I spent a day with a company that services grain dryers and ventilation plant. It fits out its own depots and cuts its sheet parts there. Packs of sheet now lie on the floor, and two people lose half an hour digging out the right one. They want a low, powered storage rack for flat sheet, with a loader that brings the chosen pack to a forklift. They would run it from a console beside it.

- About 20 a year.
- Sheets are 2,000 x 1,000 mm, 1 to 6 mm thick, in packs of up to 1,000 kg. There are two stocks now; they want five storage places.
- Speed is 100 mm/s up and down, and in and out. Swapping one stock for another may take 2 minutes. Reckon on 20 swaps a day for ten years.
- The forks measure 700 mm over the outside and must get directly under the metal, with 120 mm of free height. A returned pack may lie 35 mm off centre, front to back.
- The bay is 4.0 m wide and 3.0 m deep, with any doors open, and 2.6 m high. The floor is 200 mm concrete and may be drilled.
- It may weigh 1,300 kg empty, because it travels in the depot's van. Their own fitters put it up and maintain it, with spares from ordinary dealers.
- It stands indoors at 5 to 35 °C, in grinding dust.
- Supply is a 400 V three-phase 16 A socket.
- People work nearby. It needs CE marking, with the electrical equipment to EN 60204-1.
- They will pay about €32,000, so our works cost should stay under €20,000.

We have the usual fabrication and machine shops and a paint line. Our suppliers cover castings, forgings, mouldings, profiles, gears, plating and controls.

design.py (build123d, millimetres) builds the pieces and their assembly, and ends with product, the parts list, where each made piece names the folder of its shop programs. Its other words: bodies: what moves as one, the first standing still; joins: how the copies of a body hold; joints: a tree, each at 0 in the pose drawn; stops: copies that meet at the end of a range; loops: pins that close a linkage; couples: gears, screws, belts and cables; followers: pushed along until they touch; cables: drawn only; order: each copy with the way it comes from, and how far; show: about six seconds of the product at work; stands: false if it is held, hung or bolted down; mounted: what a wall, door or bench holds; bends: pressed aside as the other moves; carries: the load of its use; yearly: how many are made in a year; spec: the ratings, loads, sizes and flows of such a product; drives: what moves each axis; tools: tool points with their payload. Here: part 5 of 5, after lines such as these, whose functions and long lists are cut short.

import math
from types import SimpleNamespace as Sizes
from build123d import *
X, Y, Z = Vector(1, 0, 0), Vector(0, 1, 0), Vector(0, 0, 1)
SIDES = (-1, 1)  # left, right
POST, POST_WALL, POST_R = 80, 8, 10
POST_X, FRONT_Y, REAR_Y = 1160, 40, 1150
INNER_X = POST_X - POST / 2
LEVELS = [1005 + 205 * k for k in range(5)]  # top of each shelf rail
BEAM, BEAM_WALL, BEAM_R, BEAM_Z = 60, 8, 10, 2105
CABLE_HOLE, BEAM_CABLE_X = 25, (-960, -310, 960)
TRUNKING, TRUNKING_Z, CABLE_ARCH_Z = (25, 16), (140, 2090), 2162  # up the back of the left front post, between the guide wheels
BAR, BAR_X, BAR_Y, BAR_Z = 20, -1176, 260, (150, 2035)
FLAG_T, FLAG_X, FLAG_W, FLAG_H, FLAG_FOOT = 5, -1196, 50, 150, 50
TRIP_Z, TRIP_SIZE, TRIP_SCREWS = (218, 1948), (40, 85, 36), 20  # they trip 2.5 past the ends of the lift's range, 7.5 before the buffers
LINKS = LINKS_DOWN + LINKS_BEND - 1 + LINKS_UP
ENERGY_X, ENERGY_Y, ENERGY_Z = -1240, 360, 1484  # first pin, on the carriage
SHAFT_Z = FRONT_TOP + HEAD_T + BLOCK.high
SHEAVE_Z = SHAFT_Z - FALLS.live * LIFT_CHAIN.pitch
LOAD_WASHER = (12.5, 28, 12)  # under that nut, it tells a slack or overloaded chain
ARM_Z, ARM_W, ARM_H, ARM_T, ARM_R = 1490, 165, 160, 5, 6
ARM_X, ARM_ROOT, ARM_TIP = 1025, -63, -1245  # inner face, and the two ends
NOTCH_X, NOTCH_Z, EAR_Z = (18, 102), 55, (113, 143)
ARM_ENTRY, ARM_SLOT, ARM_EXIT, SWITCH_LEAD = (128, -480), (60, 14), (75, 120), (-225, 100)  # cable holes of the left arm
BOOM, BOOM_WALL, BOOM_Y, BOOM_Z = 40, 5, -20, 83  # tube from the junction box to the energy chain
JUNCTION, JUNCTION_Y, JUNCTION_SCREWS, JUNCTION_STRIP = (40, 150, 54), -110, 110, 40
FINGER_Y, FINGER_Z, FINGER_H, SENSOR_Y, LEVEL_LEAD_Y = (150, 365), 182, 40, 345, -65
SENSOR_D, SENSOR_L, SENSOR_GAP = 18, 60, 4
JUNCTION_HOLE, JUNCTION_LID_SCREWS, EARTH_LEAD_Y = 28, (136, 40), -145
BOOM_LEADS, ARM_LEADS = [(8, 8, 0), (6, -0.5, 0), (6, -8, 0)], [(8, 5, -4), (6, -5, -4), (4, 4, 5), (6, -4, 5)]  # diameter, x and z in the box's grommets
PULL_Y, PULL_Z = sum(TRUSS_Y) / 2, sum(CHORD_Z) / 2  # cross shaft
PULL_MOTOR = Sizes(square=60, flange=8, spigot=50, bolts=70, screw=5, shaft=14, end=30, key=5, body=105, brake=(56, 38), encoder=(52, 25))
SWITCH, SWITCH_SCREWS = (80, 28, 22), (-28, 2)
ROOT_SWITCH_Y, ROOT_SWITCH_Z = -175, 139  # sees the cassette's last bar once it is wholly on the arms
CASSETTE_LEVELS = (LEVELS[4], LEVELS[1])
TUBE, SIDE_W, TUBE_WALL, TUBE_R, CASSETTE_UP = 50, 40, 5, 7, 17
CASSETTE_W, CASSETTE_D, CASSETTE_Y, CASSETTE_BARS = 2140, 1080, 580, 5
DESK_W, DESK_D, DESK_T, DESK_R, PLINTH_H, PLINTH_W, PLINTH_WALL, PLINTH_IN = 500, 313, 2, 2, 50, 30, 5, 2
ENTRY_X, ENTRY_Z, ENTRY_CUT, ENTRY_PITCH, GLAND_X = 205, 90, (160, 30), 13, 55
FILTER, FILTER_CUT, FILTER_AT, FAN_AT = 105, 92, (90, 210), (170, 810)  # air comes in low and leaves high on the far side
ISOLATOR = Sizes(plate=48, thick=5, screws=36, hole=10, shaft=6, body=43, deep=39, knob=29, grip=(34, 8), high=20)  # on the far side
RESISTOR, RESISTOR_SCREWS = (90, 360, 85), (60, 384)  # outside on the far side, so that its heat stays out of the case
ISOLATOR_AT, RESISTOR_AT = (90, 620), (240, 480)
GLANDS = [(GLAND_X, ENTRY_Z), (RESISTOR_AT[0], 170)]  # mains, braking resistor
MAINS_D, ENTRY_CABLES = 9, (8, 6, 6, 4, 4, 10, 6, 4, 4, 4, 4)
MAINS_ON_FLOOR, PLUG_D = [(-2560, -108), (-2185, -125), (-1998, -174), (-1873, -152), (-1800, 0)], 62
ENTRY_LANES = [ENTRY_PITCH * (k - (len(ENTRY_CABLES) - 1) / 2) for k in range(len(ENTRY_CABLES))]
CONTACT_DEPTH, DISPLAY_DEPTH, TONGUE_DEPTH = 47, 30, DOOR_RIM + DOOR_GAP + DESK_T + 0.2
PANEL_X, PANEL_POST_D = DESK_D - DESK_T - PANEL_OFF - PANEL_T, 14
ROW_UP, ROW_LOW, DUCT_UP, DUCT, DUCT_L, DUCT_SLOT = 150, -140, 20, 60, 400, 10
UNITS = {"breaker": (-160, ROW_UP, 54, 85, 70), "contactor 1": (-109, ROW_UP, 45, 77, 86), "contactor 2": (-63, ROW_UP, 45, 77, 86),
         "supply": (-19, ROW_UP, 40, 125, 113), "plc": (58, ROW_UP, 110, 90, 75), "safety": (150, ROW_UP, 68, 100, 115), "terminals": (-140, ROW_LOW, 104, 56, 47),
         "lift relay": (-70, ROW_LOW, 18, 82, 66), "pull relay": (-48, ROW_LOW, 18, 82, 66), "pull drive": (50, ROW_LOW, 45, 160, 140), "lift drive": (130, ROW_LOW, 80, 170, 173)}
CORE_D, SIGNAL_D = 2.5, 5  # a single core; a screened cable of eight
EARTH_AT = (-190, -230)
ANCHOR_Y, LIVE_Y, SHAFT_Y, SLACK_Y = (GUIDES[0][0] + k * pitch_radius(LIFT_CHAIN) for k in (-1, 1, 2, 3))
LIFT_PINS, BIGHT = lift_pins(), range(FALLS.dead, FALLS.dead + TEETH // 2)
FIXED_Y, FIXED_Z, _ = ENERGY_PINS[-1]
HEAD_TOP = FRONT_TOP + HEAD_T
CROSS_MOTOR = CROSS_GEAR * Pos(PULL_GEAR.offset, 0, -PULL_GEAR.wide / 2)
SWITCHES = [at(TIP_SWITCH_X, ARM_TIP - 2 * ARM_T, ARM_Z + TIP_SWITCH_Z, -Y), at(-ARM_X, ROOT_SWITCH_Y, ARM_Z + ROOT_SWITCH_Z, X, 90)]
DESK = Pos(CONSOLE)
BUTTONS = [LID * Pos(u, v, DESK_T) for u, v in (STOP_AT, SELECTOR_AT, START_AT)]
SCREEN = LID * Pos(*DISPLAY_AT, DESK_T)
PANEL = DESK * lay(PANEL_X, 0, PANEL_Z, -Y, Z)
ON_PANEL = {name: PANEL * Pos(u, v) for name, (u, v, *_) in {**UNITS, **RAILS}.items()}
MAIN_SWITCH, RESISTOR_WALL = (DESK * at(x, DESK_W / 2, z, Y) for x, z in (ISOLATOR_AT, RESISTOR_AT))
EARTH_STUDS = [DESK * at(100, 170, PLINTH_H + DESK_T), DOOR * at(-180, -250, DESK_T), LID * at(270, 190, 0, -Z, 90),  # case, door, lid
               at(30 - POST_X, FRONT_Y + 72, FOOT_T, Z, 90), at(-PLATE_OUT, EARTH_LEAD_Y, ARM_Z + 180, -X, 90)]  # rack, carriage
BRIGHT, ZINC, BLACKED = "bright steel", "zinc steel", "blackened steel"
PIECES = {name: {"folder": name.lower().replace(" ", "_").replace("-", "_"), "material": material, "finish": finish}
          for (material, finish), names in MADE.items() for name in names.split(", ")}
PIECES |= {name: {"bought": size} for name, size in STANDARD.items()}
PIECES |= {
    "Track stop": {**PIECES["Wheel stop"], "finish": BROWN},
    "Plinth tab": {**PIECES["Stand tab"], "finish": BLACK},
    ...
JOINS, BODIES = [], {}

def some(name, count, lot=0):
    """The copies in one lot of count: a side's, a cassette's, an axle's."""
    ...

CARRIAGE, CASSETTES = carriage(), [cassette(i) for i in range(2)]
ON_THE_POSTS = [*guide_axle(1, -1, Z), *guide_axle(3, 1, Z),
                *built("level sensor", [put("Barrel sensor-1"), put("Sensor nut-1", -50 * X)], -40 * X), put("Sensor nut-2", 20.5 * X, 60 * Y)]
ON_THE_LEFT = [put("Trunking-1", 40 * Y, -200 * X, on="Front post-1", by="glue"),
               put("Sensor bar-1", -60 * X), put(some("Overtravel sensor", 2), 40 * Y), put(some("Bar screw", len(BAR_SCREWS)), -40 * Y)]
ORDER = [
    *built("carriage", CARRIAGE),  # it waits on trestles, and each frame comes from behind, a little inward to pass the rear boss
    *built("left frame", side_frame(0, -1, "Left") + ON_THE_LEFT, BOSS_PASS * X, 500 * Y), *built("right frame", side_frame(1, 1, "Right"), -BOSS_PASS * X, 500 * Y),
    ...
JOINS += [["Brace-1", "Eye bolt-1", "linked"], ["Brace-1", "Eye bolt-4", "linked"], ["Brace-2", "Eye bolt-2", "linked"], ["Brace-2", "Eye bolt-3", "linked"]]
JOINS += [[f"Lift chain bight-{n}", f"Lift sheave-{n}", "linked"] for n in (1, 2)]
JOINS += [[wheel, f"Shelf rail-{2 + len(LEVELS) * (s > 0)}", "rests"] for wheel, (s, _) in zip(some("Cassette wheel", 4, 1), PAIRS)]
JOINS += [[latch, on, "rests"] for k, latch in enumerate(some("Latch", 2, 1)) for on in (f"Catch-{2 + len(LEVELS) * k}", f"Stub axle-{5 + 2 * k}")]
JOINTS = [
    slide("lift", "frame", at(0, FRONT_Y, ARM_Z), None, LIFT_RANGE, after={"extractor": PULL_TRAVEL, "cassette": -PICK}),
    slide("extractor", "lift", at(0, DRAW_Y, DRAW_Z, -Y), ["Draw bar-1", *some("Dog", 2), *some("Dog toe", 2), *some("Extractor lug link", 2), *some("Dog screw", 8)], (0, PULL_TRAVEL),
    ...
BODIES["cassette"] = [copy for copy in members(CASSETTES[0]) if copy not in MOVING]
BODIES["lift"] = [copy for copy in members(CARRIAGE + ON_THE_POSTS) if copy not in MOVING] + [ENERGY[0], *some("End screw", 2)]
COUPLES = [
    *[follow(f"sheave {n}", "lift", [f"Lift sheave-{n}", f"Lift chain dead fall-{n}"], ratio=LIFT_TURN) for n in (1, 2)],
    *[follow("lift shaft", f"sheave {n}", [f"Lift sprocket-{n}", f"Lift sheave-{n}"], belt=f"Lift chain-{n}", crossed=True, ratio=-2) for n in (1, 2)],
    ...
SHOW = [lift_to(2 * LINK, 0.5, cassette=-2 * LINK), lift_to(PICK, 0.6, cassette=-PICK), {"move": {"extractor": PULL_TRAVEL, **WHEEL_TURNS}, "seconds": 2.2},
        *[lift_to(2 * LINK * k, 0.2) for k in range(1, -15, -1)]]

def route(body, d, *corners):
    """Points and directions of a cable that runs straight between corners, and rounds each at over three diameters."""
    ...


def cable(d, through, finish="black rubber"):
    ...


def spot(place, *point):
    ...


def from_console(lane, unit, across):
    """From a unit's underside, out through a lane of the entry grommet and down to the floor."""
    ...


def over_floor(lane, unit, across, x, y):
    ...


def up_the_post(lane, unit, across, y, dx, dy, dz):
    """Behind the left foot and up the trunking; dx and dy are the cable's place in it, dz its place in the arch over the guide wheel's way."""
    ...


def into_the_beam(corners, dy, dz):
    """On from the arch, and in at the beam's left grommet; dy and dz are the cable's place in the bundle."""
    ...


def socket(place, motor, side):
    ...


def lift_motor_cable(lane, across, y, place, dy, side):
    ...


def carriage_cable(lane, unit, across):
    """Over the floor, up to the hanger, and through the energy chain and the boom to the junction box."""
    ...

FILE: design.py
def arm_lead(k, dy, z, *onward):
    """In white, from the junction box under the left arm and up into it."""
    d, dx, dz = ARM_LEADS[k]
    x, front, low, entry = ENERGY_X + dx, JUNCTION_Y - JUNCTION[1] / 2 - 35 - dz, ARM_Z - 32 - dz, -ARM_X - ARM_ENTRY[0]
    return cable(d, route("lift", d, (x, JUNCTION_Y - JUNCTION_STRIP / 2, ARM_Z + BOOM_Z + dz), (x, front, ARM_Z + BOOM_Z + dz), (x, front, low), (entry + dx, front - 80, low),
                          (entry, ARM_ENTRY[1] + dy, low), (entry, ARM_ENTRY[1] + dy, z), *onward), "white plastic")


def extractor_motor_lead(k, side):
    end, y, z = socket(CROSS_MOTOR, PULL_MOTOR, side), PULL_Y + ARM_EXIT[0], ARM_Z + ARM_EXIT[1] + 4.5 * side
    return arm_lead(k, 15 - 7 * side, z, (-ARM_X - ARM_ENTRY[0], y, z), (70 - ARM_X, y, z), (200 - ARM_X, end.Y, end.Z), end)


def panel_wires(k, first, u, second, u2, colours, d=CORE_D):
    """The cores, or a cable of several, between two units, on their own level in the duct."""
    def edge(name):
        v, high = UNITS[name][1:4:2]
        return v + math.copysign(high / 2, DUCT_UP - v)
    v, w = DUCT_UP + 5 * (k % 5 - 2), 12 + 2.6 * (k // 3)
    return [cable(d, route("frame", d, *(spot(PANEL, *p, w + 2.6 * n) for p in ((u, edge(first)), (u, v), (u2, v), (u2, edge(second))))), f"{colour} plastic")
            for n, colour in enumerate(colours)]


def lid_wire(place, depth, unit, u):
    _, v, _, high, deep = UNITS[unit]
    return route("frame", 4, spot(place, 0, 5, -depth), spot(place, 0, 5, -depth - 40), spot(PANEL, u, v + high / 2 + 60, deep / 2), spot(PANEL, u, v + high / 2, deep / 2))


def earth_end(stud, rise=3):
    """Into the barrel of a stud's ring terminal."""
    return [spot(stud, 50, 0, 1 + rise), spot(stud, 28, 0, 4), spot(stud, 19, 0, 4)]


def from_terminals(across):
    u, v, _, high, deep = UNITS["terminals"]
    start = spot(PANEL, u + across, v - high / 2, deep - 12)
    return [start, start - 45 * Z, start - 45 * Z - 120 * X]


def brake_lead(relay, u2, down):
    """From a relay's contacts to the terminals that take the brake's cores of the motor cable."""
    u, v, _, high, _ = UNITS[relay]
    return cable(4, route("frame", 4, *(spot(PANEL, *p, 17) for p in ((u, v - high / 2), (u, v - down), (u2, v - down), (u2, v - UNITS["terminals"][3] / 2)))))


def washer_end(s, y):
    """From y forward under the head plate's edge, and up to the load washer."""
    x, low, high = s * (INNER_X - 20), CABLE_ARCH_Z + 11, HEAD_TOP + LOAD_WASHER[2] / 2
    return [(x, y, low), (x, ANCHOR_Y, low), (x, ANCHOR_Y, high), (s * (POST_X - LOAD_WASHER[1] / 2), ANCHOR_Y, high)]


def running_fall(x, y, top):
    return cable(8, [["frame", [x, y, top], [0, 0, -1]], ["lift", [x, y, SHEAVE_Z], [0, 0, -1]]], BLACKED)


def trip_lead(lane, across, z, dx):
    x, y = BAR_X + TRIP_SIZE[0] / 2 + dx, BAR_Y + 20 + dx
    return over_floor(lane, "terminals", across, x, y) + [(x, y, z), (x - dx, y, z)]


THREE_PHASE, ONE_PHASE, CONTROL, FEEDBACK, PE, SIGNALS = ("brown", "black", "grey"), ("brown", "blue"), ("red", "dark blue"), ("white", "white"), ("#9acd32",), (("grey",), SIGNAL_D)
EARTH_GREEN = f"{PE[0]} plastic"
PANEL_WIRES = [
    ("breaker", -160, "contactor 1", -120, THREE_PHASE + ("blue",)), ("contactor 1", -110, "contactor 2", -80, THREE_PHASE + ("blue",)), ("breaker", -140, "supply", -20, ONE_PHASE),
    ("contactor 2", -70, "lift drive", 110, THREE_PHASE), ("contactor 2", -50, "pull drive", 50, ONE_PHASE),
    ("terminals", -170, "lift drive", 120, PE), ("terminals", -160, "pull drive", 40, PE), ("terminals", -150, "supply", -30, PE),
    ("supply", -30, "terminals", -140, CONTROL), ("supply", -10, "plc", 20, CONTROL), ("supply", -10, "safety", 120, CONTROL),
    ("contactor 1", -100, "safety", 170, CONTROL + FEEDBACK), ("contactor 2", -60, "safety", 160, CONTROL + FEEDBACK),  # coils and mirror contacts
    ("safety", 180, "lift drive", 140, *SIGNALS), ("safety", 150, "pull drive", 60, *SIGNALS),  # safe torque off on two channels, and the driver's alarm
    ("plc", 60, "lift drive", 130, *SIGNALS), ("plc", 30, "pull drive", 70, *SIGNALS),  # 24 V, pulse, direction, enable, ready
    ("plc", 100, "safety", 140, *SIGNALS),  # start, selector and fault to the PLC; its watchdog back
    ("safety", 120, "lift relay", -74, CONTROL + FEEDBACK), ("safety", 130, "pull relay", -52, CONTROL + FEEDBACK),  # the brakes' 24 V, and the state of each relay
    ("lift drive", 100, "lift relay", -66, CONTROL), ("pull drive", 30, "pull relay", -44, CONTROL),  # the drivers' brake outputs
    ("plc", 40, "terminals", -100, *SIGNALS), ("safety", 130, "terminals", -120, *SIGNALS),  # sensors
]
TIP_LEAD, ROOT_LEAD, ARM_LANE = spot(SWITCHES[0], -SWITCH[0] / 2, 0, SWITCH[2] / 2), spot(SWITCHES[1], SWITCH_LEAD[1] - ROOT_SWITCH_Z, SWITCH[1] / 2, SWITCH[2] / 2), -ARM_X - ARM_ENTRY[0]
LEVEL_LEAD = Vector(FLAG_X - SENSOR_GAP - SENSOR_L, SENSOR_Y, ARM_Z + FINGER_Z)
GLAND_AT, RESISTOR_GLAND = (spot(DESK, x, DESK_W / 2, z) for x, z in GLANDS)
ISOLATOR_OUT, ISOLATOR_IN = (spot(MAIN_SWITCH, 0, s * ISOLATOR.body / 2, 8 - ISOLATOR.deep) for s in SIDES)
BREAKER_TOP, EARTH = spot(ON_PANEL["breaker"], 0, UNITS["breaker"][3] / 2, 45), spot(PANEL, EARTH_AT[0], EARTH_AT[1] + 19, 3)
CHOPPER = spot(ON_PANEL["lift drive"], 0, -UNITS["lift drive"][3] / 2, PANEL_X - RESISTOR_AT[0])
RESISTOR_LEAD, THERMAL_LEAD = (spot(RESISTOR_WALL, u, RESISTOR[1] / 2, w) for u, w in ((0, 65), (ENTRY_X + ENTRY_LANES[10] - RESISTOR_AT[0], 45)))
FRAME_CABLES = {
    3: trip_lead(3, 0, TRIP_Z[1], 28),
    4: trip_lead(4, 12, TRIP_Z[0], 18),
    5: lift_motor_cable(5, 20, 232, (-6, 8, 3), -5.5, -1),
    6: lift_motor_cable(6, -20, 220, (7, 5, -6), 7, 1),
    7: up_the_post(7, "terminals", -24, 196, 1.5, 4, 11) + washer_end(-1, POST + 4),
    8: into_the_beam(up_the_post(8, "terminals", -36, 208, 7, 12, -6), 2, -7.5) + [(BEAM_CABLE_X[2], FRONT_Y + 2, BEAM_Z - 7.5), (BEAM_CABLE_X[2], POST + 10, BEAM_Z - 7.5),
                                                                                (INNER_X - 20, POST + 10, BEAM_Z - 7.5), *washer_end(1, POST + 10)],
    9: over_floor(9, "terminals", -50, EARTH_STUDS[3].position.X, 250) + earth_end(EARTH_STUDS[3]),
    10: from_console(10, "terminals", 24)[:-1] + [THERMAL_LEAD],
}
FAN_LEAD = spot(DESK, FAN_AT[0], DESK_W / 2 - 30, FAN_AT[1] - FILTER_CUT / 2 + 0.3)
CABLES = [
    cable(MAINS_D, route("frame", MAINS_D, (*MAINS_ON_FLOOR[0], PLUG_D / 2), Vector(*MAINS_ON_FLOOR[0], MAINS_D / 2) + 100 * X, *[(x, y, MAINS_D / 2) for x, y in MAINS_ON_FLOOR[1:]],
                         GLAND_AT + 110 * Y, GLAND_AT - 70 * Y, (ISOLATOR_IN.X, GLAND_AT.Y - 70, ISOLATOR_IN.Z - 200), ISOLATOR_IN - 70 * Z, ISOLATOR_IN), "white plastic"),
    cable(MAINS_D, route("frame", MAINS_D, ISOLATOR_OUT, ISOLATOR_OUT + 55 * Z, BREAKER_TOP + 65 * Z, BREAKER_TOP), "white plastic"),
    cable(4, route("frame", 4, *from_terminals(-45), ISOLATOR_IN - 90 * Z + 12 * X, ISOLATOR_IN + 12 * X), EARTH_GREEN),
    cable(MAINS_D, route("frame", MAINS_D, CHOPPER, (CHOPPER.X, CHOPPER.Y, RESISTOR_GLAND.Z), (CHOPPER.X, RESISTOR_LEAD.Y, RESISTOR_GLAND.Z), RESISTOR_LEAD)),
    *[cable(ENTRY_CABLES[lane], route("frame", ENTRY_CABLES[lane], *corners)) for lane, corners in FRAME_CABLES.items()],
    *[running_fall(s * POST_X, y, top) for s in SIDES for y, top in ((ANCHOR_Y, LIFT_PINS[0].Y), (LIVE_Y, SHAFT_Z))],
    carriage_cable(0, "pull drive", 10), carriage_cable(1, "pull drive", -10), carriage_cable(2, "terminals", -12),
    cable(4, route("lift", 4, LEVEL_LEAD, LEVEL_LEAD - 18 * X, (ENERGY_X, LEVEL_LEAD_Y, ARM_Z + BOOM_Z + 50), (ENERGY_X, LEVEL_LEAD_Y, ARM_Z + BOOM_Z + 10),
                   (ENERGY_X, JUNCTION_Y + JUNCTION_STRIP / 2, ARM_Z + BOOM_Z + 10))),
    extractor_motor_lead(0, -1), extractor_motor_lead(1, 1),
    arm_lead(2, -6, ARM_Z + 140, (ARM_LANE, SWITCH_LEAD[0] - 70, ARM_Z + 140), (ARM_LANE, SWITCH_LEAD[0], ARM_Z + SWITCH_LEAD[1]),
             (ROOT_LEAD.X, SWITCH_LEAD[0], ROOT_LEAD.Z), ROOT_LEAD),
    arm_lead(3, -20, ARM_Z + 105, (-ARM_X - NOTCH_X[1] + 8, ARM_TIP + 80, ARM_Z + 105), (-ARM_X - NOTCH_X[1] + 8, TIP_LEAD.Y - 6, ARM_Z + 105),
             (TIP_LEAD.X - 28, TIP_LEAD.Y - 6, ARM_Z + 105), TIP_LEAD - 28 * X, TIP_LEAD),
    *[core for k, wires in enumerate(PANEL_WIRES) for core in panel_wires(k, *wires)],
    brake_lead("lift relay", -96, 75), brake_lead("pull relay", -104, 85),
    cable(4, lid_wire(BUTTONS[0], CONTACT_DEPTH, "safety", 178)), cable(4, lid_wire(BUTTONS[1], CONTACT_DEPTH, "safety", 130)),
    cable(4, lid_wire(BUTTONS[2], CONTACT_DEPTH, "safety", 155)), cable(4, lid_wire(SCREEN, DISPLAY_DEPTH, "plc", 70)),
    cable(4, route("frame", 4, *from_terminals(-20), (FAN_LEAD.X - 60, FAN_LEAD.Y, 400), FAN_LEAD - 60 * Z, FAN_LEAD)),
    cable(4, route("frame", 4, EARTH, EARTH + 12 * Z, EARTH + 32 * Z - 12 * X, spot(PANEL, EARTH_AT[0], ROW_LOW - UNITS["terminals"][3] / 2, 15)), EARTH_GREEN),
    cable(4, route("frame", 4, *from_terminals(-30)[:2], *earth_end(EARTH_STUDS[0])), EARTH_GREEN),
    cable(4, route("frame", 4, *from_terminals(-35), spot(DESK, 40, 60, 150)) + route("door", 4, spot(EARTH_STUDS[1], 110, 0, 35), *earth_end(EARTH_STUDS[1])), EARTH_GREEN),
    cable(4, route("frame", 4, *from_terminals(-40), spot(DESK, 130, 120, 780), spot(EARTH_STUDS[2], 70, 0, 50), *earth_end(EARTH_STUDS[2])), EARTH_GREEN),
    cable(4, route("lift", 4, (ENERGY_X, JUNCTION_Y - JUNCTION_STRIP / 2, ARM_Z + BOOM_Z + 10), (ENERGY_X, EARTH_LEAD_Y, ARM_Z + BOOM_Z + 10), *earth_end(EARTH_STUDS[4], BOOM / 2 - 1)), EARTH_GREEN),
]

PAYLOAD = 1000
product = {
    "name": "Sheet metal storage rack with lift loader",
    "yearly": 20,
    "pieces": PIECES,
    "bodies": {"frame": ["Front post-1"], **BODIES},
    "joins": JOINS,
    "joints": JOINTS,
    "couples": COUPLES,
    "followers": [{"joint": f"latch {n}", "between": [f"Latch-{n}", f"Dog-{n}"], "toward": -1} for n in (1, 2)],
    "stops": [{"joint": f"latch {n}", "at": 0, "between": [f"Latch-{n}", f"Catch-{n * len(LEVELS)}"]} for n in (1, 2)],
    "bends": [["Door gasket-1", "Console door-1"]],
    "loops": [{"between": [f"link {LINKS}", "frame"], "at": [ENERGY_X, FIXED_Y, FIXED_Z], "axis": [1, 0, 0]}],

    # The lift's reducer gives 240 N m for a full cassette and 310 N m at the rated force; the drivers limit each motor to the peak force, 350 N m there and 85 N m on the extractor's.
    # The lift creeps at 20 mm/s over the last 50 of its range, and levels itself again on the flag's edge as a cassette's weight comes or goes. Its brake holds 2.5 times a full cassette.
    "drives": [{"joint": "lift", "by": ["Lift stator-1", "Lift rotor-1"], "rated": 17000, "peak": 19000, "speed": 100, "brake": True},
               {"joint": "extractor", "by": ["Extractor stator-1", "Extractor rotor-1"], "rated": 2400, "peak": 3000, "speed": 100, "brake": True}],
    "tools": [{"on": "Cassette bar-3", "at": [0, CASSETTE_Y, CASSETTE_LEVELS[0] + CASSETTE_UP + TUBE], "payload_kg": PAYLOAD}],
    # 400 V 3~ + N + PE, 10 A: plug, white lead 5 x 1.5, isolator (worked and padlocked from outside), breaker, two contactors in series, lift driver and extractor driver (230 V).
    # Braking resistor: lift driver, by its own gland; lowering a full cassette gives it 1.1 kW for 15 s, 260 W over a cycle. Its thermal switch: safety relay, lane 10.
    # 24 V, 5 A: power supply behind the breaker, to PLC, safety relay, display, fan, sensors and contactor coils; through the safety relay to the two brake relays.
    # PE: from the white lead to the terminal row, on to both drivers, the power supply, a stud on each of panel, case, door, lid and rack (lane 9), and by the extractor's motor cable and the junction box to the carriage's stud.
    # Lift motor and brake: lift driver and brake relay 1, lane 5 (4 x 1.5 + 2 x 0.75, 9 A at the torque limit). Its encoder: lift driver, lane 6. Both run in the trunking on the left post and in the beam.
    # Extractor motor and brake: extractor driver and brake relay 2, lane 0 (4 x 0.75 + 2 x 0.5, 8.5 A peak). Its encoder: lane 1. Both pass the energy chain and the junction box.
    # Level, cassette and tip sensors: PLC inputs, lane 2, by the junction box. Load washers: the PLC's two analogue inputs, lanes 7 and 8; a slack or overloaded chain is a fault. The height comes from the motor's absolute encoder.
    # Safety relay's inputs: stop button, start button and overtravel sensors (lanes 3, 4) on two channels each; selector; thermal switch;
    # drivers' alarms; contactors' mirror contacts; brake relays' second contacts; PLC's watchdog. Outputs: the brakes' 24 V, both drivers' safe torque off, both contactors. Display: PLC.
    # On a stop the drivers brake at once and the brakes' 24 V is cut; torque goes off 0.2 s later, when the brakes have closed. The stop button and any fault also drop the contactors.
    # A brake opens only while the safety relay feeds it and its driver's brake output pulls its relay in; a relay that stays in is a fault.
    # There is no fence and the chains run open, so the safety relay gives torque only while start is held. Turning the selector with start let go resets it;
    # with start held the selector jogs the lift, and the safety relay mutes the overtravel sensor that the lift is leaving.
    # A cable of several cores is drawn to one of the units that its cores go to
    "cables": CABLES,
    "order": ORDER,
    "show": SHOW,
    "carries": [{"on": some("Cassette bar", CASSETTE_BARS, i), "newtons": PAYLOAD * 9.81} for i in range(2)],
    "stands": False,
    "mounted": [*some("Floor anchor", 16), *some("Front foot", 2), *some("Rear foot", 2), *some("Stand anchor", 4), *some("Stand tab", 4), *some("Plinth anchor", 4), *some("Plinth tab", 4)],
    "spec": {"grams": 1085000, "volts": 400, "watts": 2800},
}
